People recovering from a stroke or a hand injury need to open and close a weak right hand hundreds of times a day, at home, with no therapist present. They need a pneumatic hand rehabilitation glove with a small tabletop unit. The weak hand should follow the healthy left hand. The palm must stay free to hold a ball or cup, and a clenched hand must be easy to lay in. If power fails, the glove must let go. With no air, index and middle finger should rest straight and the thumb, ring and little finger lightly curled, which is the start of the exercises.

The buyer is a brand selling online at about €180. Sets travel singly by parcel, and a leak or loose part found at home becomes a return. The maker moulds plastics and sews textile goods. Its largest blanking press is 35 t, and sewing should stay under an hour a set.

| Need | Target or limit |
|---|---|
| Volume | 10,000 sets a year |
| Factory cost | up to €65 |
| Hand | small adult: wrist 145 mm round, finger joints 36 mm apart, knuckle to tip 110 mm, little finger 75 mm |
| Driven bending, fingers | base 70°, middle 80°, end 50° |
| Driven bending, thumb | 70° and 60° |
| Full opening or closing | within 4 s |
| Payload | 0.1 kg at each fingertip |
| Mass on the weak hand | up to 500 g |
| Mass of the set | up to 2 kg |
| Tabletop unit, without plugs | 200 wide, 240 deep, 190 mm high |
| Supply | 12 V, 24 W, mains kept outside the unit |
| Air | 1 bar working, never above 1.5 bar |
| Parcel shock, packed | 50 g |

# The design

**What a fingertip asks of a knuckle**

The payload sets the torque. With the finger straight, the fingertip load sits 99 mm from the base knuckle, so 0.1 kg asks for 0.98 N × 99 mm = 97 N mm there. At the middle joint the lever is 64 mm, which gives 63 N mm.

I could hinge a rigid frame beside each finger. Its pins would have to line up with every wearer's joints, and there is no room: the fingers lie 22.5 mm apart and the gloved finger takes 21. So the wearer's own joints are the pivots, and the air pushes along the back of the finger. Actuators in the palm would fill the grip.

One long bellows per finger would bend wherever the finger is softest. I use a short one over each joint, held between stiff anchors. Joints 36 mm apart divide into an 18 mm anchor and an 18 mm closed bellows. Pressure lengthens the bellows and bends the finger. Vacuum closes the folds and straightens it, so no return springs are needed.

**Sizing the bellows**

The bellows is 14 mm over its crests and 6.8 at its roots, and works with about 79 mm². That is 7.9 N at 1 bar and 4.7 N at -60 kPa. Its axis runs 9 mm above the cloth. The pivots lie 10 mm below the cloth along the finger and 18 mm below at the base, so the levers are 19 and 27 mm.

At full bend I lose 0.08 N per mm of stroke in the folds, plus the stretch of the cloth (estimates to be tested):

- Base, 80°: (7.9 - 2.8) × 27 - 42 = 96 N mm.
- Middle, 90°: (7.9 - 2.1) × 19 - 25 = 85 N mm.

At the start of the bend the base has 7.9 × 27 = 213 N mm for its 97. With all three joints fully curled, the fingertip load has come to about 34 mm from the knuckle and asks for 33. A base joint bent fully with the finger beyond it straight still asks for 97, and there I am at the limit.

Over a base knuckle at 80° the bellows must reach 53 mm. Twelve folds give about 96 mm of developed wall, so it unfolds more than it stretches. The wall is 0.25 mm. At the 130 kPa relief pressure its hoop stress is 0.13 × 7 / 0.25 = 3.6 MPa, or 9 % strain at 40 MPa. That calls for an elastomer grade of the LDPE family, 88 Shore A. Plain LDPE is about five times as stiff.

The resting posture costs me tooling. Eight bellows are blown straight. Five, over the bent joints of thumb, ring and little finger, are blown as arches of 70° or 90°. One straight bellows would drive every joint, but it would not rest curled. The two extra moulds are the price.

**Holding the chain to the finger**

Bellows necks are heat-welded on HDPE fittings, a related plastic. Each digit becomes one sealed chain that is leak-tested before it meets the glove, because a leak found at home is a return. No seal in the chain depends on a snap fit.

The chain lies in 13 ABS seats under 13 snap-on covers, with a tip anchor on each digit. One seat and one cover serve all 13 places, which suits the cost aim: four anchor moulds, counting the backing tab, cover the whole hand. A backing tab under the cloth pegs each anchor twice, so it cannot turn.

Over the knuckles I use 0.5 mm four-way stretch knit, die-cut or trimmed on a last in fourteen short lengths. The anchors bridge the seams between them. A stay cord in each side hem passes through the pivots and takes the thrust. Loops, fingertip pockets and a palm strap hold the anchors on the bones, except the thumb's base anchor: nothing passes under the bone there.

The glove back is 1 mm neoprene, and the cuff and palm wrap are 2 mm loop-faced neoprene. The wrap is sewn to the cuff on the thumb side only, so the palm of a clenched hand is laid in from below and strapped. The fingers still have to be drawn through their loops.

**Reading the good hand**

Buttons would make the healthy hand press, not lead. I give it a fingerless stretch glove with five bought bend strips, one across each knuckle, on a single 3 mm cable.

**One pump for push and pull**

Separate pressure and vacuum pumps, with two valves a digit, would mean two pumps and ten valves. The price decides against that. One 10 L/min diaphragm pump serves a common line through two three-way valves. A third valve vents the line, and a bank of five normally open valves feeds the digits. Without current every channel vents. The trade-off is that digits on the line together all get pressure or all get vacuum. A closed valve holds a digit while others move.

The pump takes 12 W, eight coils 9.6 W and the electronics about 1.2 W, 22.8 W together. A bought medical adapter keeps mains out of the unit. The rocker switch cuts pump and valves.

Five 6 × 4 mm polyurethane hoses end in one polycarbonate plug. Its key projects 10 mm against 9.5 for the spigots, so an inverted plug stops first. Above the wrist the hoses meet the finger tubes inside a small ABS guide that rides on the tubes. If a hose snags, legs on the inlet nipple carry the pull to the rear wall of the base anchor.

The case and lid are moulded ABS, 2.5 mm thick. The panel slopes 20° so the display can be read from a chair. The pump sits in an EPDM sleeve. The valve plate is blanked from 1.21 mm galvanised steel: 465 mm of edge × 1.21 × about 350 N/mm² is 197 kN, or 20 t.

**Putting it together**

The cloth of each digit is sewn first. Seats and covers close round the tested chain, and the tip anchor snaps on its end. Backing tabs then peg the row through the cloth, where it is bonded. The guide closes over its five unions and the tubes are pushed on. In the unit, sockets and switch go in first, then the valve plate and the sleeved pump. The lid carries the display and both boards. Four side screws release it, and the coil leads have enough slack to unplug. No two plugs on the power board are alike.

**Check against the brief**

- Bending: met at 80°, 90° and 60° on index, middle and ring. **Missed** on the thumb: it is laid out for 80° and 70°, but no strap holds its base anchor down. It needs a band round the ball of the thumb, closed with hook tape so that a tucked thumb can be laid in. The band's way past the palm strap, and through the thumb's swing of 58°, has still to be worked out. **Missed** at the little finger's end joint: a third 36 mm step does not fit in 75 mm, so it has two bellows. Would the buyer accept that?
- Free palm: to be tested. A 16 mm strap crosses the palm, and the thumb's band will cover some more of it.
- Easy entry: **missed**. Clenched fingers have to be drawn into loops and pockets. These must open under the finger, as only 22.5 - 21 = 1.5 mm lies between two fingers, and close with hook tape, which adds sewing. Whether the good hand can do this on a clenched one is to be tested.
- Payload: **missed** narrowly in closing. At 1 bar and full bend the middle joint has 85 N mm for 63, but a base joint with the finger beyond it straight has 96 for 97. At the 70° asked it has (7.9 - 2.5) × 27 - 42 = 104. But the finger's three segments, about 5 g each at 18, 54 and 90 mm, add 8 to the 97, and the wearer's finger adds more, so a larger base bellows has to be worked out before release. Opening is weaker, 4.7 × 19 = 89 N mm and less with the arched bellows, so a very stiff hand may not open fully. **Missed** in opening the ring finger: its base has (4.7 - 2.5) × 27 = 59 for 97, and its middle joint (4.7 - 2.1) × 19 = 49 for 63. **Missed** narrowly at the bases of thumb and little finger too, with the same 59 for 0.98 × 63 = 62. The ring finger's base must take a straight bellows, which gives 4.7 × 27 = 127, and the other arches must be blown at 30° at most, which leaves the middle joint (4.7 - 0.8) × 19 = 74 and the other two bases (4.7 - 1.1) × 27 = 97.
- Following the good hand: to be tested. Nothing measures the weak fingers, so the unit works by pressure and time. Digits that open while others close must take turns on the one line, and the valve timing for that is still to be laid out.
- Hundreds of strokes a day: to be tested. A full stroke bends the fold walls by about 9 %.
- Time: to be tested. Closing all digits takes about 120 cm³ of free air, one to two seconds of pumping. Opening slows as the pump nears its vacuum limit.
- Hand size: met. The cuff is about 145 mm round inside, the joints are 36 mm apart, and from knuckle to the inside of the tip there is 111 mm, or 75 on the little finger.
- Resting posture: **missed** on thumb, ring and little finger. 70° and 90° make nearly a fist, and the thumb's base joint rests at the full 70° asked of it. It takes only about 0.8 × 19 / 64 = 0.2 N at the fingertip to straighten a 30° arch over the ring finger's middle joint, so how far the shallower ones curl a finger is to be tested. The knit over those knuckles has to be laid out anew for 30°.
- Mass on the hand: met by estimate. Finger segments 72 g, guide 18 g and tubes 70 g make 160 g, and the cloth cannot add 340.
- Mass of the set: met by estimate, 1.75 kg with the foam test hands included.
- Unit: met, about 172 × 207 × 169 mm.
- Supply: met in steady running, 22.8 W at 12 V with the pump and all eight coils on. The pump's starting surge is to be measured.
- Air: met, 1 bar working and relief at 1.3. The relief valve on the common line cannot guard a held digit, which its closed valve cuts off. Forcing a bent finger straight would squeeze about 21 cm³ of air in bellows and hose into 15, and 1 bar would become 2 × 21 / 15 - 1 = 1.8. So each digit's line has its own 1.3 bar relief valve at the bank's outlet, which has only 2 × 21 - 2.3 × 15 = 7.5 cm³ of free air to let out. That makes five more to pay for.
- Power failure: met for the air, as all channels vent. Until the arches are made fewer and shallower, their folds still push a straightened ring finger closed, with 2.5 × 27 = 68 N mm at its base.
- Parcel shock: to be tested. The pump's head overhangs its sleeve, and along its axis the sleeve holds it only by friction, against 0.29 kg × 50 g = 142 N. So two ribs on the case's floor stand 1 mm off each end of the pump. Pushed at their tops with 71 N each, they see 71 × 26 / 65 = 28 N/mm² at the foot, and ABS bears about 40.
- Press: met, 20 t.
- Sewing time: to be timed. Fourteen panel lengths count against it, and so do thirteen loops and pockets with hook tape.
- Cost: not costed. The single pump, the shared anchors and the bought valves serve it. Parts, sewing and the moulds' share at 10,000 sets a year have yet to be priced against the €65.

Other weak spots: the thumb's root is not driven, so the wearer or a helper swings it. Tucked in, the thumb lies under index and middle finger and has to open before they can close, so the controller must straighten it first. The hose O-rings are squeezed only 0.22 mm, which the scatter of two mouldings can eat into: the tolerances of spigot and gland must be added up before the moulds are cut. The anchor moulds have shut-offs of 0.6° and 2° that will wear, and need hardened, replaceable inserts there.

The model that follows does not yet have the larger base bellows, the fewer and shallower arches, the thumb band or the opening loops and pockets. All four hold up its release.

design.py (build123d, millimetres) builds the pieces and their assembly, and ends with product, the parts list, where each made piece names the folder of its shop programs. Its other words: bodies: what moves as one, the first standing still; joins: how the copies of a body hold; joints: a tree, each at 0 in the pose drawn; after: joints that move first; holds_by: the pair that keeps a setting, or hand, or load; springs: their two ends; cables: drawn only; order: each copy with the way it comes from, and how far; show: about six seconds of the product at work; flexes: a piece that bends as the hinge; slings: cloth or cord fast to two bodies; yearly: how many are made in a year; spec: the ratings, loads, sizes and flows of such a product; drives: what moves each axis; tools: tool points with their payload. Part 1 of 3:

FILE: design.py
"""Pneumatic hand rehabilitation glove: driven glove, sensor glove and tabletop unit."""

import functools
import math

from build123d import *


UP = (Align.CENTER, Align.CENTER, Align.MIN)
DOWN = (Align.CENTER, Align.CENTER, Align.MAX)
DRAFT = 1


def frame(x, y, z, yaw=0, pitch=0, roll=0):
    return Pos(x, y, z) * Rot(Z=yaw) * Rot(X=pitch) * Rot(Y=roll)


def tan(degrees):
    return math.tan(math.radians(degrees))


def point(place, x=0, y=0, z=0):
    return (place * Pos(x, y, z)).position


def way(place, x=0, y=0, z=0):
    return point(place, x, y, z) - point(place)


# ---------------------------------------------------------------- sizes: digits
# A link's frame lies on the fabric under the middle of its anchor: x across, y toward the tip, z up.
ANCHOR_W, ANCHOR_L, ANCHOR_H, ANCHOR_R, ANCHOR_LEAN = 16, 18, 17, 2.5, 7
ANCHOR_WALL, ANCHOR_END, ANCHOR_FLOOR = 1.2, 1.5, 2
AIR_Z = 9  # the chain's axis over the fabric
ARM_L, ARM_T, ARM_TIP, ARM_TAPER, SEAM = 7.2, 1.5, 3.6, 2, 0.12  # the seat's two snap arms
HOOK_Z, HOOK_PLAY, BARB, UNDERCUT = 15, 0.03, 0.7, 15  # hook and ledge are undercut, so that a lift on the cover draws the arms in
CRADLE_W = 10.4
TIP_W, TIP_COLLAR, TIP_WINDOW, TIP_WALL = 14, 8, 13.5, 1.3
PEG_D, PEG_Y, PEG_PLAY = 3, 4.5, 0.1
TAB_W, TAB_L, TAB_T = 7, 15, 1

BELLOWS_D, BELLOWS_ROOT, FOLDS, CLOSED = 14, 6.8, 12, 18
BELLOWS_WALL, FOLD_R, ROOT_R = 0.25, 0.55, 0.18
BELLOWS_GRADE = "polyolefin elastomer, 88 Shore A, 40 MPa"
FLANK, CREST_W, FOLD_GAP = 3.6, 1, 0.3  # a fold's flank, which keeps its length as the fold opens, and its blunt crest and root
NECK_D, NECK_L, BEAD, BEAD_AT, BEAD_L = 8, 4.5, 0.4, 1.6, 2.2
TIP_HOLE, TIP_LEAD = NECK_D + 2 * BEAD + 0.2, 0.4  # the neck's bead passes freely into the tip anchor
FORK_T, FORK_W, FORK_CATCH, FORK_END, FORK_BARB = 0.8, 3, 0, 1.2, 0.45  # the end plug's fork, which snaps on the tip anchor's web
BORE = 4.4  # through the connectors
TUBE_D, TUBE_BORE, TUBE_BARB, AIR_BORE = 6, 4, 4.6, 2.4
PITCH = ANCHOR_L + CLOSED

NEOPRENE, BACK_T, LYCRA, KNIT = 2, 1, 1, 0.5  # the cloth of the cuff, of the back, of loops and pockets, and over the knuckles
FINGER_W, FINGER_R, FINGER_DEPTH, KNUCKLE_R = 21, 6, 10, 15
POCKET_DEPTH, POCKET_R, LAP = 10, 9, 3.5  # pockets and loops lap inside the finger's sides
NOSE_FROM, NOSE_AT, NOSE_R = -7, 12, 10
LOOP_FROM, LOOP_TO = -4, 11
STITCH_D, STITCH_PITCH, STITCH_REACH, STITCH_SLANT = 1.1, 2.4, 3, 25
BONE_R, WAIST_R = 6.8, 4.4  # the wearer's finger

KNUCKLE_DEPTH, LAND_DEPTH = 18, 16  # how far a base knuckle's pivot, and the cloth's edge behind it, lie under the anchors
BASE_BEND, MIDDLE_BEND = 70, 90
HAND = frame(68, 152, 75, pitch=17)  # the driven glove; z = 0 is its side seam
BACK = frame(1.5, -17.5, 43, -9, 21, 12)  # the back of the hand, at the middle finger's base anchor; the open fingers all lie in its plane
FINGER_PITCH = 22.5
ON_BACK = {"index": frame(-25, -11, 0, 12.5), "middle": Pos(), "ring": Pos(FINGER_PITCH, -8), "little": Pos(2 * FINGER_PITCH, -13)}
THUMB_ROOT, OPPOSITION = frame(-11, -73, -3, -41, -2), 58  # the wearer's saddle joint, which swings the thumb about this y axis, away from the palm
# name: place of the base anchor, bend of each joint as drawn, full range of each joint
# The little finger has two bellows, and is 77 long from its knuckle where the others are 113
DIGITS = {
    "thumb": (frame(-38, -41.5, -2, 29.5, 44, -55), (BASE_BEND, 0), (80, 70)),
    "index": (BACK * ON_BACK["index"], (0, 0, 0), (80, 90, 60)),
    "middle": (BACK * ON_BACK["middle"], (0, 0, 0), (80, 90, 60)),
    "ring": (BACK * ON_BACK["ring"], (BASE_BEND, MIDDLE_BEND, 0), (80, 90, 60)),
    "little": (BACK * ON_BACK["little"], (BASE_BEND, MIDDLE_BEND), (80, 90)),
}

# ---------------------------------------------------------------- sizes: glove bodies
# Rows of the cuff and the palm wrap: y, left x, right x, bottom z, top z, the radius of the shoulders, and the fall of the top toward the little finger.
GLOVE_ROWS = [(-148, -9, 39, -29, 20, 19, 0), (-138, -9, 39, -29, 20, 19, 0), (-120, -11, 39, -29, 20, 19, 0), (-102, -16, 39.5, -29, 20.5, 17, 1), (-84, -20, 39.5, -29, 21, 14, 4),
              (-68, -23, 40.5, -29, 21.6, 11, 7.5), (-56, -26, 44.5, -29, 24.6, 8, 9.4), (-45, -29, 48, -29, 29.1, 6, 9.4), (-35, -31, 50, -29, 33.2, 6, 9.4)]
BELLY_R = 23.5
CUFF_END, CUFF_SEAM, WRAP_FRONT, WRAP_EDGE = -138, -45, -62, 35  # where the loop-fabric cuff ends and where it runs under the back, and the y and x of the palm wrap's free edges
BACK_REAR, BACK_CORNER, SIDE_DEPTH = -39, 40, 18  # the back's rear edge and its corner behind the little finger, and how far its sides reach down
BACK_SIDES = [(-1, -27), (2.5, -13)]  # where the folds of its two sides end, from the base anchors of index and little finger
LAND_REAR, TAIL_FOLD, TAIL_BEND, TAIL_L, TAIL_SLANT = -22, (4, 9), 49, 28, 31  # the thumb's land, and the tail that runs from its side to the wrist
PALM_DEPTH, BAND_AT, BAND_W, BAND_T, BAND_R = 26.5, -12, 16, 1, 8  # the palm strap and its tab
STRAP_END, TAB_END, PATCH_L, PATCH_T = 46, -3, 25, 1  # their free ends across the palm, and the hook patch on the tab
# A hook strap: its width and thickness, then its legs, each a length and the radius and angle of the bend that follows, and the radius of its free end
STRAP, STRAP_SIZES = frame(17.6, -83, -29, -3), (46, 2, [(20, BELLY_R, 90), (10, 10, -8), (20, 0, 0)], 19)
WEB, WEB_L, WEB_SEAM, WEB_R, WEB_SPLAY = frame(-14.3, 6, -11, 6.2, -20), 40, 29, 1.5, 17  # the fold of cloth between index and middle finger
WEB_LEGS = [(3, 17.5), (3, 17)]  # up to the index and to the middle finger, each at the knuckle and at the crotch
RIGHT_ARM = [(-80, 68, 128, -3, 58), (-60, 67, 124, -1, 57), (-40, 66, 119, 1, 56), (-20, 65, 113, 3, 54), (0, 64, 107, 5, 52)]

MITT = frame(-71, 146, 35, 0, 8, 6) * Rot(Z=-43)  # the sensor glove, palm up; z = 0 is its side seam, and x runs along its knuckles
MITT_T = 1.5
MITT_ROWS = [(-54, -12, 44, -23, 22), (-44, -22, 39, -23, 22), (-30, -36, 31.5, -23, 22), (-16, -50, 24, -22, 21), (-2, -61, 17.5, -21, 19), (13, -72, 17.5, -20, 18, 2.5),
             (28, -84, 13, -18, 16, 2.8), (43, -96, 2, -15.5, 14, 3.1), (53, -103, -6, -14, 13, 3.2)]
MITT_THUMB = [(-22, -39, -27, -6, 8), (-10, -54, -34, -11, 18), (3, -72, -41, -14, 22), (19, -88, -53, -14, 20), (36, -102, -72, -12, 16), (53, -114, -86, -12, 14), (63, -121, -93, -12, 14)]
MITT_CUFF, MITT_MOUTH, MITT_THUMB_END = -44, 43, 53  # the y of its open ends
MITT_VENT = 24  # beyond this x the back is cut away, so that the wrist, 145 round, opens
BINDING_W, BINDING_T, PIPING, PALM_SEAM = 7, 0.8, 3.5, (-16, 13)
MITT_TAB, MITT_TAB_SIZES = Pos(25.2, -18, 0) * Rot(Z=28) * Pos(-20, 0, -23), (36, 1.5, [(12, 20, 90), (6, 4, -55), (13.5, 0, 0)], 13)
STALL_D, STALL_T, STALL_FROM, STALL_L, STALL_GAP = 18.5, 0.5, 11, 20, 2  # from the knuckle
MITT_KNUCKLES, MITT_BEND = [Pos(-69 + k * (STALL_D + 0.1), MITT_MOUTH + STALL_D / 2, -5) for k in range(4)], 90
MITT_CABLE, CABLE_D, RELIEF_D = Pos(13.4, 23, 6) * Rot(Z=-80), 3, 5  # where the cable leaves the palm, along y
CABLE_WAY = [(-42, 152, 38), (-47, 130, 35), (-52, 108, 30), (-60, 89, 24), (-70, 71, 12), (-80, 55, 2), (-112, 38, 1.7), (-130, 5, 1.7), (-144, -40, 1.7), (-164, -86, 1.7), (-206, -82, 1.7), (-232, -25, 8)]
# each finger, from its knuckle: middle joint, end joint and tip
MITT_FINGERS = [((0, 0, 39), (12, -23, 41), (18, -31, 32)), ((0, 0, 42), (12, -27, 43), (16, -34, 31)), ((0, 0, 40), (7, -28, 42), (11, -36, 30)), ((0, -1, 32), (-1, -20, 37), (2, -30, 28))]
MITT_THUMB_BONES = [(-36, -10, 2), (-69, 15, 3), (-99, 52, 1), (-97, 59, 10), (-88, 64, 27)]
LEFT_ARM = [(-80, -153, -82, -3, 60), (-59, -148, -81, -1, 58), (-38, -143, -80, 0.5, 56.5), (-17, -138, -79, 2, 55), (4, -133, -78, 3, 53), (25, -128, -77, 4, 51),
            (46, -124, -76, 5, 49), (67, -121, -75, 6.5, 48), (88, -118, -74, 8.5, 48), (109, -116, -73, 11, 49), (130, -114, -73, 14.5, 51), (151, -112, -75, 21, 51)]
ARM_SINK = 3  # both forearms are cut flat where they lie on the table

# ---------------------------------------------------------------- sizes: wrist guide
GUIDE = frame(69.8, 8.5, 69.3, -3, -8)
GUIDE_L, GUIDE_WALL, GUIDE_LID, GUIDE_DRAFT = 23, 1.8, 2.4, 0.6
GUIDE_HALF = [(26, -7), (35.5, -17), (44.5, -8), (29.5, 7)]  # the right half of its section
GUIDE_BOSS, GUIDE_BOSS_D, RECESS_D, RECESS_DEEP = (-39.5, 4.5), 15.5, 10, 5
GUIDE_HOLES = [(-30.5, -3.8), (-16.5, -1), (0, -1), (16.5, -1), (30.5, -3.8)]
GUIDE_SCREWS = [(x, 0) for x in (-23.5, -8.5, 8.5, 23.5)]
GUIDE_ROOM, UNIONS, UNION_BARB_L = GUIDE_L - GUIDE_WALL - GUIDE_LID, GUIDE * Pos(0, (GUIDE_WALL - GUIDE_LID) / 2, 0), 11
# the way of each finger tube over the back of the hand
TUBE_WAYS = {"thumb": [(-28, -92, 6)], "index": [(-18.5, -78, 33)], "middle": [(0.5, -76, 33)], "ring": [(17.5, -78, 29)], "little": [(35, -80, 24)]}
HOSE_GATHER, HOSE_PITCH, HOSE_RUN = (65.5, -72, 68), 7, -160  # where the five hoses meet over the forearm, and the y of their run along the table

# ---------------------------------------------------------------- sizes: tabletop unit
UNIT = Pos(-284, 157.5, 0)
CASE_W, CASE_D, CASE_R, CASE_EDGE, WALL, FOOT_H = 160, 195, 20, 4, 2.5, 3
SLOPE, LID_H, LID_EDGE = 20, 10, 4  # the sloping panel
LID = frame(0, 0, 124.5, pitch=SLOPE)  # z = 0 is the rim of the case
FLOOR, ROOF = FOOT_H + WALL, LID_H - WALL
FEET = [(x, y) for x in (-60, 60) for y in (-77, 77)]
ROCKER_Y, ROCKER_Z = -21, 31
LUGS, LUG_Z, LUG_W, LUG_T = {90: (-72, -20), 270: (-72, 70)}, -6, 6.2, 8
PILOT, SMALL_PILOT, CLEAR, SMALL_CLEAR, BOSS_D, SMALL_BOSS_D = 2.3, 1.75, 3.3, 2.5, 6, 4.8  # for tapping screws 2.9 and 2.2
VENTS, OUTLET_VENTS = [(x, 55) for x in range(-10, 39, 8)], range(0, 49, 8)  # cooling air comes in under the pump and leaves high in the back
PUMP, MOTOR_D, MOTOR_L, HEAD_W, HEAD_L = Pos(0, 55, 35.5), 37, 58, 42, 40
PUMP_PORTS = [(28, -10), (28, 10)]  # outlet, inlet
STOP_GAP, STOP_L, STOP_T, STOP_H, STOP_Y = 1, 14, 2, 26, 11  # two ribs on the case's floor beyond each end of the pump, which stop it in a parcel shock
SLEEVE_X, SLEEVE_L, SLEEVE_T, SLEEVE_W = -27, 44, 3.6, 70
SLEEVE_HOLES = [(SLEEVE_X + x, y) for x in (-14, 14) for y in (-28, 28)]
INSERT_D, INSERT_L, SPACER_D, SPACER_L = 4, 6, 6, 3  # the screws tighten on the spacers, and squeeze the sleeve's foot 17 %
PLATE, PLATE_W, PLATE_D, PLATE_T = Pos(-15, -21, 13), 112, 62, 1.21
PLATE_HOLES = [(x, y) for x in (-50, 50) for y in (-25, 25)]
BANK, BANK_W, BANK_PITCH, BANK_SCREW = Pos(0, -17, PLATE_T), 82, 16, 32
BANK_PORTS = [-32, -8, 16, 34]  # from the pressure, vacuum and vent valves, and to the pressure sensor
# A valve's common port is its +y one: open to the silencer without current, to its -y port with it. The pressure and vacuum valves
# turn it toward the pump; the vent valve turns it toward the bank and has its other port capped, so that the glove vents when power fails.
VALVES, VALVE_SCREW = [Pos(x, 19, PLATE_T) * Rot(Z=turn) for x, turn in zip(BANK_PORTS, (0, 0, 180))], 4.5
BANK_D, BANK_H, BANK_AIR, COIL_H = 16, 16, 9.5, 20
RELIEF_Z, BANK_TOP = 18, 24  # each outlet has its own relief valve over its nozzle, so the bank is taller than the single valves
BANK_OUTLETS = [k * BANK_PITCH for k in (2, 1, 0, -1, -2)]
PORT_X, PORT_Z, PORT_PITCH, SENSOR_X, JACK_X, JACK_Z = -15, 23, 11, 48, 28, 112
PORTS = [k * PORT_PITCH for k in (2, 1, 0, -1, -2)]  # thumb to little finger
PLUG_W, PLUG_H, PLUG_L, PLUG_WALL = 56, 13.4, 22, 1.8
LATCH_X, LATCH_T, LATCH_W, LATCH_BARB, LATCH_DRAFT = 30.5, 2, 10.2, 0.7, 3
LATCH_SLOT, LATCH_SLOT_W = LATCH_X + LATCH_T / 2 - 0.4, LATCH_W - 2 * PLUG_L * tan(LATCH_DRAFT) + 0.6
SPIGOT_D, SPIGOT_L, PORT_BORE, ORING = 5, 7, 1.8, (5, 1.5)
KEY_AT, KEY_D, KEY_L = (5.5, 4.6), 3, 10  # longer than the spigots: upside down, the plug stops before they enter
ORING_SQUEEZE, GRIP_RIBS, GRIP_RIB_R = 0.15, (-17, -14, -11, -8), 0.9  # the rings are greased: about 15 N in and out
SOCKET_W, SOCKET_H, SOCKET_SCREW = 86, 20, 38.5
BOARD_T = 1.6
LCD, LCD_HOLES, WINDOW = Pos(0, 8, ROOF - 8), [(x, y) for x in (-44, 44) for y in (-32.5, 32.5)], (72, 40)
CONTROL, CONTROL_SIZE = Pos(0, -62, ROOF - 6.5 - BOARD_T), (120, 50)
CONTROL_HOLES = [(x, y) for x in (-36, 36) for y in (-19, 19)]
CONTROL_PLUGS = {"power": (0, 19, 12, 2), "display": (-50, 19, 5, 2), "sensors": (50, 19, 6, 2)}  # x, y, pins, pitch
KEYPAD_X, KEY_PITCH, KEY_CAP = 36, 20, 12
KEYS = [s * KEYPAD_X + k * KEY_PITCH / 2 for s in (-1, 1) for k in (-1, 1)]
POWER, POWER_SIZE = Pos(0, 72, 0) * Rot(Y=180), (116, 46)  # hangs under the lid, parts downward
POWER_HOLES = [(x, y) for x in (-53, 0, 53) for y in (-18, 18) if x or y > 0]
POWER_PLUGS = {"supply": (-42, 16, 2, 2.5), "pump": (-43.25, -17, 3, 2.5), "valves": (36, -17, 6, 2), "bank": (33, 17, 10, 2), "control": (-2, -17, 12, 2)}  # no two alike
POWER_SENSOR = (0, 2)
LINE, SENSOR_LINE = (5, 3), (4, 2)  # silicone tubes, outside and bore; the sensor's is stretched on to its smooth 3.2 port, which it grips with 390 kPa, three times the relief pressure
OVERLAY_W, OVERLAY_D, OVERLAY_R, OVERLAY_T = 146, 192, 14, 0.5
KNOB_D = 28
ADAPTER, ADAPTER_L = Pos(-345, 320, 0) * Rot(Z=35), 86
LEAD_WAY = [(-190, 349, 104), (-201, 364, 104), (-235, 371, 100), (-270, 371, 85)]
FERRITE = [(-211, 324.5, 104), (-196, 336, 104)]


# ---------------------------------------------------------------- shared forms
def sections(rows, wall=0.0, side=0, sink=0.0, past=0.0):
    """The outlines of a body along y, set in by wall. side 1 or -1: only the half above or below z = 0, reaching sink beyond that plane. They run past both ends."""
    wires = []
    for k, (y, x0, x1, z0, z1, *more) in enumerate(rows):
        y += -past if k == 0 else past if k == len(rows) - 1 else 0
        full, lean = (*more, *(2.3, 0)[len(more) :])
        before, after = rows[max(k - 1, 0)], rows[min(k + 1, len(rows) - 1)]
        x0, x1 = (x + s * wall * math.hypot(1, (after[i] - before[i]) / (after[0] - before[0])) for x, s, i in ((x0, 1, 1), (x1, -1, 2)))
        power, middle, half = 2 / full, (x0 + x1) / 2, (x1 - x0) / 2
        level = 0 if z0 < -ARM_SINK else (z0 + z1) / 2

        def arch(high):
            turns = [math.radians(15 * i) for i in range(1, 12)]
            across = [math.copysign(abs(math.cos(t)) ** power, math.cos(t)) for t in turns]
            points = [(middle + half * c + lean * (high > 0) * (1 - c**2), y, level + high * math.sin(t) ** power) for c, t in zip(across, turns)]
            rise = Vector(0, 0, 1.1 * (points[0][2] - level))
            return Edge.make_spline([Vector(p) for p in [(middle + half, y, level), *points, (middle - half, y, level)]], [rise, -rise], parameters=list(range(13)), scale=False)

        top, bottom = z1 - level - wall, z0 - level + wall
        if side:
            base = [(middle - half, y, 0), *([(middle - half, y, -side * sink), (middle + half, y, -side * sink)] if sink else []), (middle + half, y, 0)]
            wires.append(Wire([arch(top if side > 0 else bottom), *map(Edge.make_line, base, base[1:])]))
        else:
            wires.append(Wire([arch(top), arch(bottom)]))
    return wires


def skin(*rows, **how):
    return Solid.make_loft(sections(*rows, **how)).fix()


def slab(y0, y1, size=400):
    """All that lies between two planes across y."""
    return Solid.make_box(size, y1 - y0, size, Plane((-size / 2, y0, -size / 2)))


def right_of(x, size=400):
    """All that lies beyond a plane across x."""
    return Solid.make_box(size, size, size, Plane((x, -size / 2, -size / 2)))


def rod(a, b, radius):
    a, b = Vector(a), Vector(b)
    return Solid.make_cylinder(radius, (b - a).length, Plane(a, z_dir=b - a))


def turned(profile):
    """A body of revolution about y, from (radius, y) points."""
    with BuildPart() as body:
        with BuildSketch():
            Polygon(*profile, align=None)
        revolve(axis=Axis.Y)
    return body.part


def hose(corners, d=TUBE_D, bore=TUBE_BORE, straight=(UNION_BARB_L, UNION_BARB_L)):
    """A tube along a line of corners, each rounded as widely as it can be; both ends stay straight, where they sit on a barb."""
    legs = [b - a for a, b in zip(corners, corners[1:])]
    room = [legs[0].length - straight[0], *[leg.length / 2 - 0.2 for leg in legs[1:-1]], legs[-1].length - straight[1]]
    with BuildPart() as tube:
        with BuildLine() as path:
            at = corners[0]
            for corner, before, after, cut in zip(corners[1:], legs, legs[1:], map(min, room, room[1:])):
                Line(at, corner - before.normalized() * cut)
                at = corner + after.normalized() * cut
                TangentArc(corner - before.normalized() * cut, at, tangent=before)
            Line(at, corners[-1])
        with BuildSketch(Plane(corners[0], z_dir=legs[0])):
            Circle(d / 2)
            if bore:
                Circle(bore / 2, mode=Mode.SUBTRACT)
        sweep(path=path.wire())
    return tube.part


# ---------------------------------------------------------------- skeleton of a digit
def depth_of(base):
    """How far a joint lies under the fabric."""
    return KNUCKLE_DEPTH if base else FINGER_DEPTH


def next_link(bend, base=False):
    """From one link's frame to the joint, and to the next link's frame."""
    joint = Pos(0, PITCH / 2, -depth_of(base))
    return joint, joint * Rot(X=-bend) * Pos(0, PITCH / 2, depth_of(base))


def skeleton(digit):
    """The frames of a digit's links and of its joints, in the hand."""
    place, bends, _ = DIGITS[digit]
    links, joints = [place], []
    for k, bend in enumerate(bends):
        joint, link = next_link(bend, k == 0)
        joints.append(links[-1] * joint)
        links.append(links[-1] * link)
    return links, joints


LINKS = {digit: [HAND * link for link in skeleton(digit)[0]] for digit in DIGITS}
JOINTS = {digit: [HAND * joint for joint in skeleton(digit)[1]] for digit in DIGITS}


# ---------------------------------------------------------------- anchors
def tapered(half_w, half_l, z0, z1, lean_w, lean_l):
    """A block about the z axis whose sides lean in by these angles, from its sizes at z = 0."""
    ends = [Plane.XY.offset(z) * Wire.make_rect(2 * (half_w - z * tan(lean_w)), 2 * (half_l - z * tan(lean_l))) for z in (z0, z1)]
    return Solid.make_loft(ends, ruled=True)


def anchor_form(wall=0.0, end=0.0):
    half, high = ANCHOR_W / 2 - wall, ANCHOR_H - wall
    with BuildPart() as form:
        with BuildSketch(Plane.XZ) as section:
            Trapezoid(2 * half, high, 90 - ANCHOR_LEAN, align=(Align.CENTER, Align.MIN))
            fillet(section.vertices().group_by(Axis.Y)[-1], ANCHOR_R - wall)
        extrude(amount=ANCHOR_L, both=True)
        add(tapered(ANCHOR_W, ANCHOR_L / 2 - end, -1, ANCHOR_H + 1, 0, 0.6), mode=Mode.INTERSECT)
    return form.part


def arm_zone(play=0.0, tip=ARM_TIP, lean=0):
    """The two rooms that the snap arms stand in; the inner face of each is at tip under the hook, and leans by lean."""
    zone = tapered(ANCHOR_W, ARM_L / 2 + play, 0, ANCHOR_H + 1, 0, ARM_TAPER)
    return zone - tapered(tip - play - HOOK_Z * tan(lean), ANCHOR_L, -1, ANCHOR_H + 2, -lean, 0)


def hook_line(x):
    """A point on the underside of a hook."""
    return x, HOOK_Z + (x - ARM_TIP) * tan(UNDERCUT)


def under_arms():
    """The room between the two arms, under their hooks."""
    foot = ANCHOR_W / 2 - ARM_T
    side = [(foot, 0), hook_line(foot - HOOK_Z * tan(ANCHOR_LEAN)), hook_line(ARM_TIP - 1)]
    with BuildPart() as room:
        with BuildSketch(Plane.XZ):
            Polygon(*side, *[(-x, z) for x, z in reversed(side)], align=None)
        extrude(amount=ANCHOR_L, both=True)
    return room.part


def arm_windows():
    """The room under each hook, open through the floor."""
    return under_arms() & arm_zone(lean=3)


def peg_holes():
    return [rod((0, y, -NEOPRENE - 1), (0, y, ANCHOR_FLOOR), PEG_D / 2) for y in (-PEG_Y, PEG_Y)]


def neck_hole():
    return rod((0, -ANCHOR_L, AIR_Z), (0, ANCHOR_L, AIR_Z), NECK_D / 2 + 0.05)


def make_anchor_seat():
    with BuildPart() as seat:
        add(anchor_form())
        split(bisect_by=Plane.XY.offset(ANCHOR_FLOOR), keep=Keep.BOTTOM)
        add((anchor_form() - under_arms()) & arm_zone())
        with BuildSketch(Plane.XY.offset(ANCHOR_FLOOR)):  # a cradle under each neck
            with GridLocations(1, ANCHOR_L - ANCHOR_END - 0.1, 1, 2):
                Rectangle(CRADLE_W, ANCHOR_END)
        extrude(amount=AIR_Z - ANCHOR_FLOOR, taper=0.6)
        add([arm_windows(), neck_hole(), *peg_holes()], mode=Mode.SUBTRACT)
    return seat.part


def make_anchor_cover():
    roof, ledge, low = ANCHOR_H - ANCHOR_WALL, ARM_TIP + BARB, HOOK_Z - 1.6
    face = [(x, z - HOOK_PLAY) for x, z in map(hook_line, (ledge, ARM_TIP - SEAM))]
    with BuildPart() as cover:
        add(anchor_form())
        split(bisect_by=Plane.XY.offset(ANCHOR_FLOOR))
        add([anchor_form(ANCHOR_WALL, ANCHOR_END), arm_zone(SEAM), neck_hole()], mode=Mode.SUBTRACT)
        add(tapered(CRADLE_W / 2 + SEAM, ANCHOR_L, 0, AIR_Z, 0.6, 0), mode=Mode.SUBTRACT)
        with BuildSketch(Plane.XZ):  # the ledges that the arms snap over, with a lead-in below
            Polygon((2.3, roof), (2.3, low), (ledge - 1, low), (ledge, HOOK_Z - 0.4), *face, (ARM_TIP - SEAM, roof), align=None)
            mirror(about=Plane.YZ)
        extrude(amount=ARM_L / 2 - 0.6, both=True)
    return cover.part


def tip_window():
    """The opening through the side of the tip anchor, from its middle outward to +x."""
    slope = (ANCHOR_L - TIP_COLLAR) / (AIR_Z + TIP_W / 2 - ANCHOR_FLOOR)
    back, nose = ANCHOR_END - ANCHOR_L / 2, lambda z: ANCHOR_L / 2 - (z - ANCHOR_FLOOR) * slope - TIP_WALL * math.hypot(1, slope)
    with BuildPart() as window:
        with BuildSketch(Plane.YZ):
            Polygon((back, ANCHOR_FLOOR), (nose(3), ANCHOR_FLOOR), (nose(3), 3), (nose(TIP_WINDOW), TIP_WINDOW), (back, TIP_WINDOW), align=None)
        extrude(amount=ANCHOR_W, taper=-0.6)
        with Locations((0, CAP_Y, 0)):  # a web in the nose, which the end plug bears on, with an eye for its fork
            Box(TIP_WALL, ANCHOR_L, 2 * ANCHOR_H, align=(Align.CENTER, Align.MIN, Align.CENTER), mode=Mode.SUBTRACT)
        with Locations((0, FORK_CATCH - 0.1, AIR_Z)):
            Box(TIP_WALL, FORK_END - FORK_CATCH + 0.2, FORK_W + 0.2, align=(Align.MIN, Align.MIN, Align.CENTER))
    return window.part


def tip_hole(beyond=0.0):
    """The hole for the last neck, with its lead-in."""
    r, back = TIP_HOLE / 2, -ANCHOR_L / 2
    return Pos(0, 0, AIR_Z) * turned([(0, back - beyond - 0.1), (r + TIP_LEAD + 0.2, back - beyond - 0.1), (r + TIP_LEAD + 0.2, back - 0.05), (r, back + TIP_LEAD + 0.15), (r, back + 2), (0, back + 2)])


def make_tip_anchor():
    high, half = AIR_Z + TIP_W / 2, ANCHOR_L / 2
    with BuildPart() as anchor:
        with BuildSketch(Plane.XZ):
            with BuildLine():
                foot = TIP_W / 2 + AIR_Z * tan(DRAFT)
                Polyline((-TIP_W / 2, AIR_Z), (-foot, 0), (foot, 0), (TIP_W / 2, AIR_Z))
                ThreePointArc((TIP_W / 2, AIR_Z), (0, high), (-TIP_W / 2, AIR_Z))
            make_face()
        extrude(amount=ANCHOR_L, both=True)
        with BuildSketch(Plane.YZ) as side:  # collar and sloped nose
            Polygon((-half, 0), (half, 0), (half, ANCHOR_FLOOR), (TIP_COLLAR - half - 0.7, high + 1), (0.2 - half, high + 1), align=None)
        extrude(amount=ANCHOR_W, both=True, mode=Mode.INTERSECT)
        add([tip_window(), tip_window().mirror(Plane.YZ), *peg_holes()], mode=Mode.SUBTRACT)
        add(tip_hole(), mode=Mode.SUBTRACT)
    return anchor.part


def make_backing_tab():
    with BuildPart() as tab:
        with BuildSketch():
            SlotOverall(TAB_L, TAB_W, rotation=90)
        extrude(amount=-TAB_T)
        with Locations((0, -PEG_Y), (0, PEG_Y)):
            Cylinder((PEG_D - PEG_PLAY) / 2, KNIT + ANCHOR_FLOOR - 0.1, align=UP)
        chamfer(tab.edges().group_by(Axis.Z)[-1], 0.3)
        fillet(tab.edges().group_by(Axis.Z)[0], 0.7)  # the side toward the skin
    return tab.part


# ---------------------------------------------------------------- bellows and their fittings
NECK_BORE = NECK_D - 2 * BELLOWS_WALL  # calibrated by the blow pins


def neck(wall, beyond):
    """From the shoulder along +y, with the bead that locks behind the anchor's end wall; with wall, its plain bore."""
    r = NECK_D / 2 - wall
    bead = [] if wall else [(r, BEAD_AT), (r + BEAD, BEAD_AT + 0.6), (r + BEAD, BEAD_AT + BEAD_L - 0.6), (r, BEAD_AT + BEAD_L)]
    return turned([(0, -0.7), (r, -0.7), *bead, (r, NECK_L + beyond), (0, NECK_L + beyond)])


def arch_radius(bend, base):
    return AIR_Z + depth_of(base) + CLOSED / 2 / tan(bend / 2)


def bellows_length(bend, base):
    return arch_radius(bend, base) * math.radians(bend) if bend else CLOSED


def along_bellows(bend, base, s):
    """The frame at s from the near shoulder, which is the origin; an arch's chord is the y axis."""
    if not bend:
        return Pos(0, s)
    radius = arch_radius(bend, base)
    return Rot(X=bend / 2) * Pos(0, 0, -radius) * Rot(X=-math.degrees(s / radius)) * Pos(0, 0, radius)


def shoulders(bend, base):
    """The frames of both necks, with y pointing outward."""
    return [along_bellows(bend, base, 0) * Rot(X=180), along_bellows(bend, base, bellows_length(bend, base))]


def bellows_form(bend, base=False, wall=0.0, beyond=0.0):
    """The outside of a bellows, or with wall the room in it: closed up when straight, stretched into an arch when bent."""
    with BuildPart() as form:
        if bend:
            step = bellows_length(bend, base) / FOLDS
            deep = math.sqrt(FLANK**2 - (step / 2) ** 2)
            crest, top = BELLOWS_D / 2 - (FLANK - deep) / 3, (step - CREST_W) / 2
            root, shift = crest - deep, wall * math.tan(math.atan2(deep, top - FOLD_GAP) / 2)
            rings = [(k * step + s, side * shift, r) for k in range(FOLDS) for s, side, r in ((FOLD_GAP, 1, root), (top, 1, crest), (step - top, -1, crest), (step - FOLD_GAP, -1, root))]
            rings = [(0, wall, root), *rings, (FOLDS * step, -wall, root)]
            add(Solid.make_loft([along_bellows(bend, base, s) * Pos(0, y) * Wire.make_circle(r - wall, Plane.ZX) for s, y, r in rings], ruled=True))
        else:
            step, root, crest, inner, outer = CLOSED / FOLDS, BELLOWS_ROOT / 2 + ROOT_R, BELLOWS_D / 2 - FOLD_R, ROOT_R + wall, FOLD_R - wall
            with BuildSketch():
                with BuildLine():
                    for k in range(FOLDS):
                        y, middle = k * step, (k + 0.5) * step
                        if k:
                            ThreePointArc((root, y - inner), (root - inner, y), (root, y + inner))
                        Line((root, y + inner), (crest, middle - outer))
                        ThreePointArc((crest, middle - outer), (crest + outer, middle), (crest, middle + outer))
                        Line((crest, middle + outer), (root, y + step - inner))
                    Polyline((root, CLOSED - inner), (0, CLOSED - inner), (0, inner), (root, inner))
                make_face()
            revolve(axis=Axis.Y)
        add([end * neck(wall, beyond) for end in shoulders(bend, base)])
    return form.part


def bellows(bend, base=False):
    with BuildPart() as body:
        add(bellows_form(bend, base))
        add(bellows_form(bend, base, BELLOWS_WALL, 1), mode=Mode.SUBTRACT)
    return body.part


def make_closed_bellows():
    return bellows(0)


def make_base_bellows():
    return bellows(BASE_BEND, base=True)


def make_middle_bellows():
    return bellows(MIDDLE_BEND)


def spigot_profile():
    """From the root to the tip of a spigot that fills the neck at the +y end of an anchor."""
    r, tip = NECK_BORE / 2, ANCHOR_L / 2
    return [(r, tip - NECK_L), (r, tip - 0.4), (r - 0.4, tip)]


def barb_profile(y, length, root=TUBE_BORE / 2, crest=TUBE_BARB / 2, foot=None):
    """A hose barb from y toward +y."""
    return [(foot or root, y), (root, y + length - 3.4), (crest, y + length - 3), (root - 0.2, y + length)]


def half_bore(y0, y1, d):
    """A core pin's room, from its tip at y0, with draft."""
    return turned([(0, y0), (d / 2, y0), (d / 2 + abs(y1 - y0) * tan(0.6), y1), (0, y1)])


FLANGE_R, FLANGE_Y, CAP_T = 3.4, ANCHOR_L / 2 - NECK_L, 0.8  # a fitting's middle passes between the hooks of the seat
CAP_Y = CAP_T - FLANGE_Y
YOKE_R, YOKE_T, YOKE_LEG = 4.8, 3, 1.3


def make_connector():
    half = [(FLANGE_R, FLANGE_Y), *spigot_profile()]
    with BuildPart() as connector:
        add(turned([(0, -half[-1][1]), *[(r, -y) for r, y in reversed(half)], *half, (0, half[-1][1])]))
        add([half_bore(0, ANCHOR_L, BORE), half_bore(0, -ANCHOR_L, BORE)], mode=Mode.SUBTRACT)
    return connector.part


def make_inlet_nipple():
    barb = [(r, -y) for r, y in reversed(barb_profile(0, ANCHOR_L / 2 - 0.5))]
    with BuildPart() as nipple:
        add(turned([(0, barb[0][1]), *barb, (FLANGE_R, 0), (FLANGE_R, FLANGE_Y), *spigot_profile(), (0, spigot_profile()[-1][1])]))
        with BuildSketch(Plane.YZ):  # two legs beside the tube take a pull on it to the anchor's rear wall
            rear, inner = ANCHOR_END + 0.25 - ANCHOR_L / 2, YOKE_R - YOKE_LEG
            Polygon((FLANGE_Y, 2), (0, 2), (0, inner), (rear, inner), (rear, YOKE_R), (FLANGE_Y, YOKE_R), align=None)
            mirror(about=Plane.XZ)
        extrude(amount=YOKE_T / 2, both=True)
        add([half_bore(1, ANCHOR_L, BORE), half_bore(1, -ANCHOR_L, AIR_BORE - 0.2)], mode=Mode.SUBTRACT)
    return nipple.part


def make_end_plug():
    spigot, gap = [(r, -y) for r, y in reversed(spigot_profile())], TIP_WALL / 2 + 0.05
    with BuildPart() as plug:
        add(turned([(0, spigot[0][1]), *spigot, (FLANGE_R, CAP_Y), (0, CAP_Y)]))
        add(half_bore(CAP_Y - 1.5, -ANCHOR_L, BORE), mode=Mode.SUBTRACT)
        with BuildSketch():  # the fork
            Polygon((gap, CAP_Y), (gap + FORK_T, CAP_Y), (gap + FORK_T, FORK_END), (gap + 0.1, FORK_END), (gap - FORK_BARB, FORK_CATCH + 0.2), (gap - FORK_BARB, FORK_CATCH), (gap, FORK_CATCH), align=None)
            mirror(about=Plane.YZ)
        extrude(amount=FORK_W / 2, both=True)
    return plug.part


# ---------------------------------------------------------------- finger fabric
# The lengths are butted and zigzag-stitched; an anchor and its tab, pegged through both, bridge each seam along the finger.
# The cloth is a limp four-way stretch knit, which doubles its length under 1.5 N for each 10 of width. A curled panel is the same cloth drawn out over the knuckle, and keeps no set from its last.
# Its side hems run through the pivots, and a stay cord in each takes the bellows' thrust
def ridge(top, under, wall):
    """A finger's rounded back: top holds the (y, z) corners of its upper line, and under closes the side view below."""
    with BuildPart() as form:
        with BuildSketch(Plane.YZ) as side:
            Polygon(*top, *under, align=None)
            if corners := [v for v in side.vertices() if any(math.dist((v.X, v.Y), p) < 1e-3 for p in top[1:-1])]:
                fillet(corners, KNUCKLE_R - wall)
        extrude(amount=FINGER_W / 2 - wall, both=True)
        low = [Vector(s * (FINGER_W / 2 - wall), *p) for p in under for s in (-1, 1)]
        sides = [e for e in form.edges() if abs((e % 0).X) < 0.5 and all((Vector(v) - p).length > 1e-3 for v in e.vertices() for p in low)]
        fillet(sides, FINGER_R - wall)
    return form.part


def side_view(place, y=0, z=0):
    return tuple(point(place, 0, y, z))[1:]


def panel_top(bend, base, start, to, wall=0.0):
    """The upper line of one knuckle's panel, from y = start on the near link to y = to on the far one."""
    link = next_link(bend, base)[1]
    top = [(start, -wall), side_view(link, to, -wall)]
    if bend and base:  # pulled flat between the anchors, under the arch
        lead = ANCHOR_L / 2 + KNUCKLE_R * tan(bend / 4) + 0.5 - wall * tan(bend / 4)
        top[1:1] = [(lead, -wall), side_view(link, -lead, -wall)]
    elif bend:
        top[1:1] = [(PITCH / 2 + (FINGER_DEPTH - wall) * tan(bend / 2), -wall)]
    return top


def panel_rim(bend, base, start, to, sink=0.0):
    """Its side edge, from the far end back through the joint."""
    joint, link = next_link(bend, base)
    knuckle = [*([side_view(link, LOOP_FROM, -FINGER_DEPTH - sink)] if base else []), side_view(joint * Rot(X=-bend / 2), 0, -sink)]
    return [side_view(link, to, -FINGER_DEPTH - sink), *(knuckle if bend or base else []), (start, -(LAND_DEPTH if base else FINGER_DEPTH) - sink)]


def panel_form(bend, base=False, to=0, wall=0.0, sink=0.0, past=0.0):
    start = base * ANCHOR_L / 2 - past
    return ridge(panel_top(bend, base, start, to, wall), panel_rim(bend, base, start, to, sink), wall)


def curled_last(bend, base=False, past=6):
    """The last of a curled panel, with a shoulder along each side, over which the cloth turns out and is trimmed."""
    start = base * ANCHOR_L / 2
    top, rim = panel_top(bend, base, start - past, past, KNIT), panel_rim(bend, base, start, 2 * past)
    edge = [(start - past, rim[-1][1]), *rim[::-1][1 - base :]]
    with BuildPart() as last:
        with BuildSketch(Plane.YZ) as side:
            Polygon(*edge, (start - past, edge[-1][1]), align=None)
            fillet([v for v in side.vertices() if any(math.dist((v.X, v.Y), p) < 1e-3 for p in edge[1:-1])], 2.5)
        extrude(amount=FINGER_W, both=True)
        foot = top[-1][1] + 1
        split(bisect_by=Plane.XY.offset(foot))
        add(ridge(top, [(start - past, top[-1][1])], KNIT).split(Plane.XY.offset(foot)))
        ledges = last.faces().filter_by(lambda face: abs(face.center().X) > FINGER_W / 2)
        fillet([e for face in ledges for e in face.edges() if abs(abs((e @ 0.5).X) - FINGER_W / 2 + KNIT) < 1e-3], KNIT + 0.05)
    return last.part


def nose_form(depth, radius, wall=0.0, sink=0.0, past=0.0):
    """The tapered end of a finger, below z = 0 and rounded on top."""
    half, r, long = FINGER_W / 2 - wall, NOSE_R - wall, NOSE_AT - NOSE_FROM
    side = (half**2 + long**2 - r**2) / (2 * (half - r))
    lean = math.asin(long / (side - r))
    touch = (r * math.cos(lean), NOSE_AT + r * math.sin(lean))
    with BuildPart() as form:
        with BuildSketch(Plane.XY.offset(-wall)):
            with BuildLine():
                RadiusArc(touch, (half, NOSE_FROM), side)
                RadiusArc((-half, NOSE_FROM), (-touch[0], touch[1]), side)
                ThreePointArc((-touch[0], touch[1]), (0, NOSE_AT + r), touch)
                Line((-half, NOSE_FROM), (half, NOSE_FROM))
            make_face()
        extrude(amount=depth - wall + sink, dir=(0, 0, -1))
        fillet(form.edges().group_by(Axis.Z)[-1].sort_by(Axis.Y)[1:], radius - wall)
        if past:
            extrude(form.faces().sort_by(Axis.Y)[0], past)
    return form.part


def panel_body(bend, base=False, tip=False, wall=0.0, sink=0.0, past=0.0):
    if not tip:
        return panel_form(bend, base, past, wall, sink, past)
    return panel_form(bend, base, NOSE_FROM, wall, sink, past) + next_link(bend)[1] * nose_form(FINGER_DEPTH, FINGER_R, wall, sink)


def panel_holes(bend, base=False, tip=False):
    link = next_link(bend, base)[1]
    return [*([] if base else peg_holes()[1:]), *[link * hole for hole in peg_holes()[: 1 + tip]]]


def panel(bend, base=False, tip=False):
    with BuildPart() as fabric:
        add(panel_body(bend, base, tip))
        add(curled_last(bend, base) if bend else panel_body(bend, base, tip, KNIT, 1, 1), mode=Mode.SUBTRACT)
        if bend % 90:  # trimmed level, which leaves a small dart at each side
            split(bisect_by=Plane.XY.offset(point(next_link(bend, base)[1]).Z))
        add(panel_holes(bend, base, tip), mode=Mode.SUBTRACT)
    return fabric.part


def make_straight_base_panel():
    return panel(0, base=True)


def make_straight_middle_panel():
    return panel(0)


def make_straight_tip_panel():
    return panel(0, tip=True)


def make_curled_base_panel():
    return panel(BASE_BEND, base=True)


def make_curled_middle_panel():
    return panel(MIDDLE_BEND)


def make_little_tip_panel():
    with BuildPart() as fabric:
        add(nose_form(FINGER_DEPTH, FINGER_R))
        add([nose_form(FINGER_DEPTH, FINGER_R, KNIT, 1, 1), slab(-PITCH, 0), peg_holes()[1]], mode=Mode.SUBTRACT)
    return fabric.part


UNDER = Pos(0, 0, -FINGER_DEPTH - POCKET_DEPTH) * Rot(Y=180)  # pockets and loops hang upside down under a link


def make_fingertip_pocket():
    with BuildPart() as pocket:
        add(nose_form(POCKET_DEPTH, POCKET_R, KNIT, LAP))
        add(nose_form(POCKET_DEPTH, POCKET_R, KNIT + LYCRA, LAP + 1, 1), mode=Mode.SUBTRACT)
    return pocket.part


def loop_form(wall, sink, past=0.0):
    with BuildPart() as form:
        with BuildSketch(Plane.XZ.offset(past - LOOP_FROM)) as section:
            with Locations((0, -wall)):
                Rectangle(FINGER_W - 2 * wall, POCKET_DEPTH + sink - wall, align=(Align.CENTER, Align.MAX))
            fillet(section.vertices().group_by(Axis.Y)[-1], POCKET_R - wall)
        extrude(amount=LOOP_FROM - LOOP_TO - 2 * past)
    return form.part


def make_finger_loop():
    with BuildPart() as loop:
        add(loop_form(KNIT, LAP))
        add(loop_form(KNIT + LYCRA, LAP + 1, 1), mode=Mode.SUBTRACT)
    return loop.part


def overstitch(edge):
    """The slanted stitches over the panel's shoulder, one at each pitch along a seam that runs anticlockwise."""
    count, thread, wide = round(edge.length / STITCH_PITCH), STITCH_D / 2, 1 / math.cos(math.radians(STITCH_SLANT))
    stitches = []
    for k in range(count):
        at, along = edge @ ((k + 0.5) / count), (edge % ((k + 0.5) / count)).rotate(Axis.Z, STITCH_SLANT)
        with BuildPart() as stitch:
            with BuildSketch(Plane(at, x_dir=along.cross(Vector(0, 0, 1)), z_dir=-along)):
                with Locations((-FINGER_R * wide, FINGER_DEPTH - FINGER_R)):
                    Ellipse((FINGER_R + thread) * wide, FINGER_R + thread)
                    Ellipse((FINGER_R - thread / 3) * wide, FINGER_R - thread / 3, mode=Mode.SUBTRACT)
                with Locations((-STITCH_REACH * wide, FINGER_DEPTH - FINGER_R - 0.5)):
                    Rectangle(FINGER_R, FINGER_DEPTH, align=(Align.MIN, Align.MIN), mode=Mode.INTERSECT)
            extrude(amount=thread, both=True)
        stitches.append(stitch.part)
    return stitches


def stitching(seam):
    with BuildPart() as thread:
        with BuildLine() as path:
            add(seam)
        with BuildSketch(Plane(seam @ 0, x_dir=(0, 0, 1), z_dir=seam % 0)):
            with Locations((FINGER_DEPTH - FINGER_R, 0)):
                Rectangle(STITCH_D / 2, STITCH_D / 4)
        sweep(path=path.wire())
        add(overstitch(seam))
    return thread.part


def make_tip_stitching():
    rim = nose_form(FINGER_DEPTH, FINGER_R).faces().sort_by(Axis.Z)[0].edges().sort_by(Axis.Y)[1:]
    seam = Wire([*rim, *[Edge.make_line((s * FINGER_W / 2, NOSE_FROM, -FINGER_DEPTH), (s * FINGER_W / 2, 0.3 - PITCH / 2, -FINGER_DEPTH)) for s in (-1, 1)]])
    return stitching(seam if (seam @ 0).X > 0 else Wire([edge.reversed() for edge in reversed(seam.order_edges())]))


def make_side_stitching():
    return stitching(Wire([Edge.make_line((FINGER_W / 2, LOOP_FROM, -FINGER_DEPTH), (FINGER_W / 2, PITCH / 2 - 0.3, -FINGER_DEPTH))]))

# ---------------------------------------------------------------- the glove's body
def fold_places(a, b, angle, radius, thickness):
    """The frames before and after a fold along the edge from a to b: x runs along the edge and -y away from the sheet. A positive angle folds up."""
    edge, centre = Location(Plane(Vector(a), x_dir=Vector(b) - Vector(a), z_dir=(0, 0, 1))), radius if angle > 0 else -radius - thickness
    return edge, edge * Pos(0, 0, centre) * Rot(X=-angle) * Pos(0, 0, -centre)


def flap_outline(a, b, long, before=0.0, after=0.0):
    """A flap from its fold outward; at its free edge it begins so far before a, and ends so far after b."""
    wide = math.dist(a, b)
    return [(0, 0), (-before, -long), (wide + after, -long), (wide, 0)]


def folded(thickness, corners, flaps=(), holes=()):
    """Cloth that is cut flat and folded. Corners run anticlockwise round the part that stays flat; a flap is the ends of its fold, the angle, the inner radius, and its own sizes."""
    with BuildPart() as cloth:
        with BuildSketch():
            Polygon(*corners, align=None)
            if holes:
                with Locations(*holes):
                    Circle(PEG_D / 2, mode=Mode.SUBTRACT)
        extrude(amount=-thickness)
        for a, b, angle, radius, *sizes in flaps:
            edge, flap = fold_places(a, b, angle, radius, thickness)
            with BuildSketch(Plane(edge * Rot(X=90))):
                Rectangle(math.dist(a, b), thickness, align=(Align.MIN, Align.MAX))
            revolve(axis=Axis(point(edge, z=radius if angle > 0 else -radius - thickness), way(edge, -angle)), revolution_arc=abs(angle))
            with BuildSketch(Plane(flap)):
                Polygon(*flap_outline(a, b, *sizes), align=None)
            extrude(amount=-thickness)
    return cloth.part


def on_back(digit, x, y):
    return tuple(point(ON_BACK[digit], x, y))[:2]


def back_cut():
    """The back is flat under the four base anchors, steps forward to each finger's panel, and folds down both sides of the hand."""
    front, half, flat, side = ANCHOR_L / 2, ANCHOR_W / 2 + 1, FINGER_W / 2 - FINGER_R, (-90, FINGER_R - BACK_T, SIDE_DEPTH - FINGER_R)
    left, right = (on_back("index", -flat, front), on_back("index", *BACK_SIDES[0])), (on_back("little", *BACK_SIDES[1]), on_back("little", flat, front))
    steps = [corner for behind, ahead in (("little", "ring"), ("ring", "middle")) for corner in (on_back(behind, -half, front), on_back(ahead, FINGER_PITCH - half, front))]
    crotch = [on_back("middle", -half, front), on_back("index", half, front + 8), on_back("index", half, front)]
    corners = [*left, (left[1][0] + 2, BACK_REAR), (BACK_CORNER, BACK_REAR), *right, *steps, *crotch]
    return BACK_T, corners, [(*left, *side), (*right, *side, 4)], [on_back(digit, 0, y) for digit in ON_BACK for y in (-PEG_Y, PEG_Y)]


def make_glove_back():
    return folded(*back_cut())


def land_cut():
    """The cloth under the thumb's base anchor. Only the end of its tail is sewn on, where the root's axis leaves the wrist, so that it swings with the thumb."""
    front, flat, slant = ANCHOR_L / 2, FINGER_W / 2 - FINGER_R, TAIL_L * tan(TAIL_SLANT)
    side, tail = ((-flat, front), (-flat, LAND_REAR)), ((TAIL_FOLD[0], LAND_REAR), (TAIL_FOLD[1], 2 - front))
    flaps = [(*side, -90, FINGER_R - BACK_T, LAND_DEPTH - FINGER_R, 0, -10), (*tail, TAIL_BEND, BACK_T, TAIL_L, slant, -slant)]
    return BACK_T, [*side, *tail, (TAIL_FOLD[1], front)], flaps, [(0, -PEG_Y), (0, PEG_Y)]


def make_thumb_land():
    return folded(*land_cut())


def outlines(rows, wall=0.0, side=0, sink=0.0):
    """Sections with flat sides and round corners, set in by wall. side 1 or -1: only the half above or below z = 0, reaching sink beyond that plane."""
    wires = []
    for k, (y, x0, x1, z0, z1, *more) in enumerate(rows):
        before, after = rows[max(k - 1, 0)], rows[min(k + 1, len(rows) - 1)]
        shoulder, fall = more or [min(x1 - x0, z1 - z0) / 2 - 1, 0]
        x0, x1, z0, z1 = (size + s * wall * math.hypot(1, (after[i] - before[i]) / (after[0] - before[0])) for size, s, i in ((x0, 1, 1), (x1, -1, 2), (z0, 1, 3), (z1, -1, 4)))
        low, high, drop = -sink if side > 0 else z0, sink if side < 0 else z1, (x1 - x0) / 2 * tan(fall) * (side >= 0)
        with BuildSketch(Plane.XZ.offset(-y)) as section:
            Polygon((x0, low), (x1, low), (x1, high - drop), (x0, high + drop), align=None)
            if side <= 0:
                fillet(section.vertices().sort_by(Axis.Y)[:2], (BELLY_R if more else shoulder) - wall)
            if side >= 0:
                fillet(section.vertices().sort_by(Axis.Y)[-2:], shoulder - wall)
        wires.append(section.sketch.face().outer_wire())
    return wires


def glove_form(side, wall=0.0, sink=0.0):
    return Solid.make_loft(outlines(GLOVE_ROWS, wall, side, sink)).fix()


def wrap(side, front, edge=100):
    with BuildPart() as fabric:
        add(glove_form(side))
        add([slab(-200, CUFF_END), slab(front, 100), right_of(edge)], mode=Mode.SUBTRACT)
        add(glove_form(side, NEOPRENE, 1), mode=Mode.SUBTRACT)
    return fabric.part


def make_cuff():
    return wrap(1, CUFF_SEAM)


def make_palm_wrap():  # sewn to the cuff on the thumb side only: it folds open, and the hand is laid in from below
    return wrap(-1, WRAP_FRONT, WRAP_EDGE)


def web_leg(side):
    return Rot(Y=side * (WEB_SPLAY - 90)) * Pos(0, 0, -WEB_R)


def make_finger_web():
    """A slack fold of stretch cloth, 39 across at the crotch, which one finger bent fully beside the other just draws taut."""
    with BuildPart() as web:
        with BuildSketch(Plane(web_leg(-1) * Rot(Y=90))):
            Rectangle(LYCRA, WEB_L, align=(Align.MIN, Align.MIN))
        revolve(axis=Axis((0, 0, 0), (0, -1, 0)), revolution_arc=180 - 2 * WEB_SPLAY)
        for side, (rear, front) in zip((-1, 1), WEB_LEGS):
            with BuildSketch(Plane(web_leg(side))):
                Polygon(*[(0, 0), (side * rear, 0), (side * front, WEB_SEAM), (0, WEB_L)][::side], align=None)
            extrude(amount=-LYCRA)
    return web.part


def strap_legs(thickness, legs):
    """The frame at the start of each leg of a strap: x along it, and its hooks face +z."""
    places = [Pos(-legs[0][0], 0, 0)]
    for length, radius, angle in legs[:-1]:
        centre = radius if angle > 0 else -radius - thickness
        places.append(places[-1] * Pos(length, 0, centre) * Rot(Y=-angle) * Pos(0, 0, -centre))
    return places


def hook_strap(width, thickness, legs, end_radius):
    """It is sewn on by its first leg."""
    with BuildPart() as strap:
        for place, (length, radius, angle) in zip(strap_legs(thickness, legs), legs):
            with BuildSketch(Plane(place)) as leg:
                Rectangle(length, width, align=(Align.MIN, Align.CENTER))
                if not angle:
                    fillet(leg.vertices().group_by(Axis.X)[-1], end_radius)
            extrude(amount=-thickness)
            if angle:
                with BuildSketch(Plane(place * Pos(length, 0, 0) * Rot(Y=90))):
                    Rectangle(thickness, width, align=(Align.MIN, Align.CENTER))
                revolve(axis=Axis(point(place, length, 0, radius if angle > 0 else -radius - thickness), way(place, y=-angle)), revolution_arc=abs(angle))
    return strap.part


def make_wrist_strap():  # from the palm wrap across the opening; it hooks on the cuff
    return hook_strap(*STRAP_SIZES)


# The palm strap holds the base anchors down on the knuckles, with about 12 N. It runs from the index finger's side, above the thumb, across the whole palm, its loops outward.
# The tab comes over it from the little finger's side, and its hook patch takes hold anywhere within 20 of where it is drawn. Both turn a soft back to the skin
def band_cut(side, end, depth):
    """A band that lies at depth under the back, and folds up to be sewn on the outside of its left (0) or right (1) side."""
    a, b = back_cut()[2][side][:2]
    radius, slope = BAND_R + depth - PALM_DEPTH, (b[0] - a[0]) / (b[1] - a[1])
    shift = (FINGER_R - radius) * math.hypot(1, slope) * (1 if side else -1)
    ys = [BAND_AT + s * BAND_W / 2 for s in ((-1, 1) if side else (1, -1))]
    fold = [(a[0] + shift + (y - a[1]) * slope, y) for y in ys]
    return BAND_T, [*fold, (end, ys[1]), (end, ys[0])], [(*fold, 90, radius, depth - radius - FINGER_R)]


TAB_DEPTH = PALM_DEPTH + BAND_T + PATCH_T


def make_palm_strap():
    return folded(*band_cut(0, STRAP_END, PALM_DEPTH))


def make_palm_tab():
    return folded(*band_cut(1, TAB_END, TAB_DEPTH))


def make_hook_patch():
    with BuildPart() as patch:
        with BuildSketch():
            RectangleRounded(PATCH_L, BAND_W, 2)
        extrude(amount=PATCH_T)
    return patch.part


# ---------------------------------------------------------------- wrist guide and tubes
def guide_outline(wall=0.0):
    with BuildSketch() as outline:
        Polygon(*GUIDE_HALF, *[(-x, z) for x, z in reversed(GUIDE_HALF)], align=None)
        fillet(outline.vertices(), 3.5)
        with Locations(Pos(*GUIDE_BOSS) * Rot(Z=-45)):
            Circle(GUIDE_BOSS_D / 2)
            Rectangle(GUIDE_BOSS_D / 2, GUIDE_BOSS_D, align=(Align.MIN, Align.CENTER))
        if wall:
            offset(amount=-wall)
    return outline.sketch


def guide_form(wall=0.0):
    """The guide stands on its open end, which faces the fingers; z runs back along the forearm."""
    with BuildPart() as form:
        extrude(guide_outline(wall), GUIDE_L - wall, dir=(0, 0, 1), taper=GUIDE_DRAFT)
    return form.part


def make_wrist_guide():
    with BuildPart() as guide:
        add(guide_form())
        fillet(guide.edges().group_by(Axis.Z)[-1], 1.2)
        add(guide_form(GUIDE_WALL), mode=Mode.SUBTRACT)
        with Locations((*GUIDE_BOSS, GUIDE_L - 1)):
            Cylinder(GUIDE_BOSS_D / 2 - 1, RECESS_DEEP + GUIDE_WALL - 1, align=DOWN)
        with Locations((*GUIDE_BOSS, GUIDE_L)):
            Cone(RECESS_D / 2 - 0.5, RECESS_D / 2, RECESS_DEEP, align=DOWN, mode=Mode.SUBTRACT)
        with Locations(*[(x, z, GUIDE_LID) for x, z in GUIDE_SCREWS]):
            Cone(SMALL_BOSS_D / 2 - 0.1, SMALL_BOSS_D / 2 + 0.1, GUIDE_ROOM, align=UP)
            Cone(SMALL_PILOT / 2 + 0.03, SMALL_PILOT / 2 - 0.15, GUIDE_ROOM - 1, align=UP, mode=Mode.SUBTRACT)
        with Locations(*[(x, z, GUIDE_L) for x, z in GUIDE_HOLES]):
            Cylinder(TUBE_D / 2 + 0.1, GUIDE_WALL, align=DOWN, mode=Mode.SUBTRACT)
    return guide.part


def make_guide_lid():
    with BuildPart() as lid:
        with BuildSketch():
            add(guide_outline(GUIDE_WALL + 0.15))
            with Locations(*GUIDE_HOLES):
                Circle(TUBE_D / 2 + 0.1, mode=Mode.SUBTRACT)
            with Locations(Pos(*GUIDE_HOLES[0]) * Rot(Z=-45), Pos(*GUIDE_HOLES[-1]) * Rot(Z=-135)):  # the outer holes open to the edge
                Rectangle(TUBE_D, TUBE_D - 0.6, align=(Align.MIN, Align.CENTER), mode=Mode.SUBTRACT)
            with Locations(*GUIDE_SCREWS):
                Circle(SMALL_CLEAR / 2, mode=Mode.SUBTRACT)
        extrude(amount=GUIDE_LID)
    return lid.part


UNION_Y, UNION_R = GUIDE_ROOM / 2 - 0.15, 3.4


def make_tube_union():
    half = [(2.6, UNION_Y - 1.5), (UNION_R, UNION_Y - 1.5), (UNION_R, UNION_Y), *barb_profile(UNION_Y, UNION_BARB_L)]
    with BuildPart() as union:
        add(turned([(0, -half[-1][1]), *[(r, -y) for r, y in reversed(half)], *half, (0, half[-1][1])]))
        add([half_bore(0, s * GUIDE_L, AIR_BORE - 0.4) for s in (-1, 1)], mode=Mode.SUBTRACT)
    return union.part


def make_finger_tube(digit):
    x, z = GUIDE_HOLES[list(DIGITS).index(digit)]
    base = LINKS[digit][0]
    return hose([*[point(base, 0, y, AIR_Z) for y in (0, -20)], *[point(HAND, *p) for p in TUBE_WAYS[digit]], *[point(UNIONS, x, UNION_Y + y, z) for y in (20, 0)]])
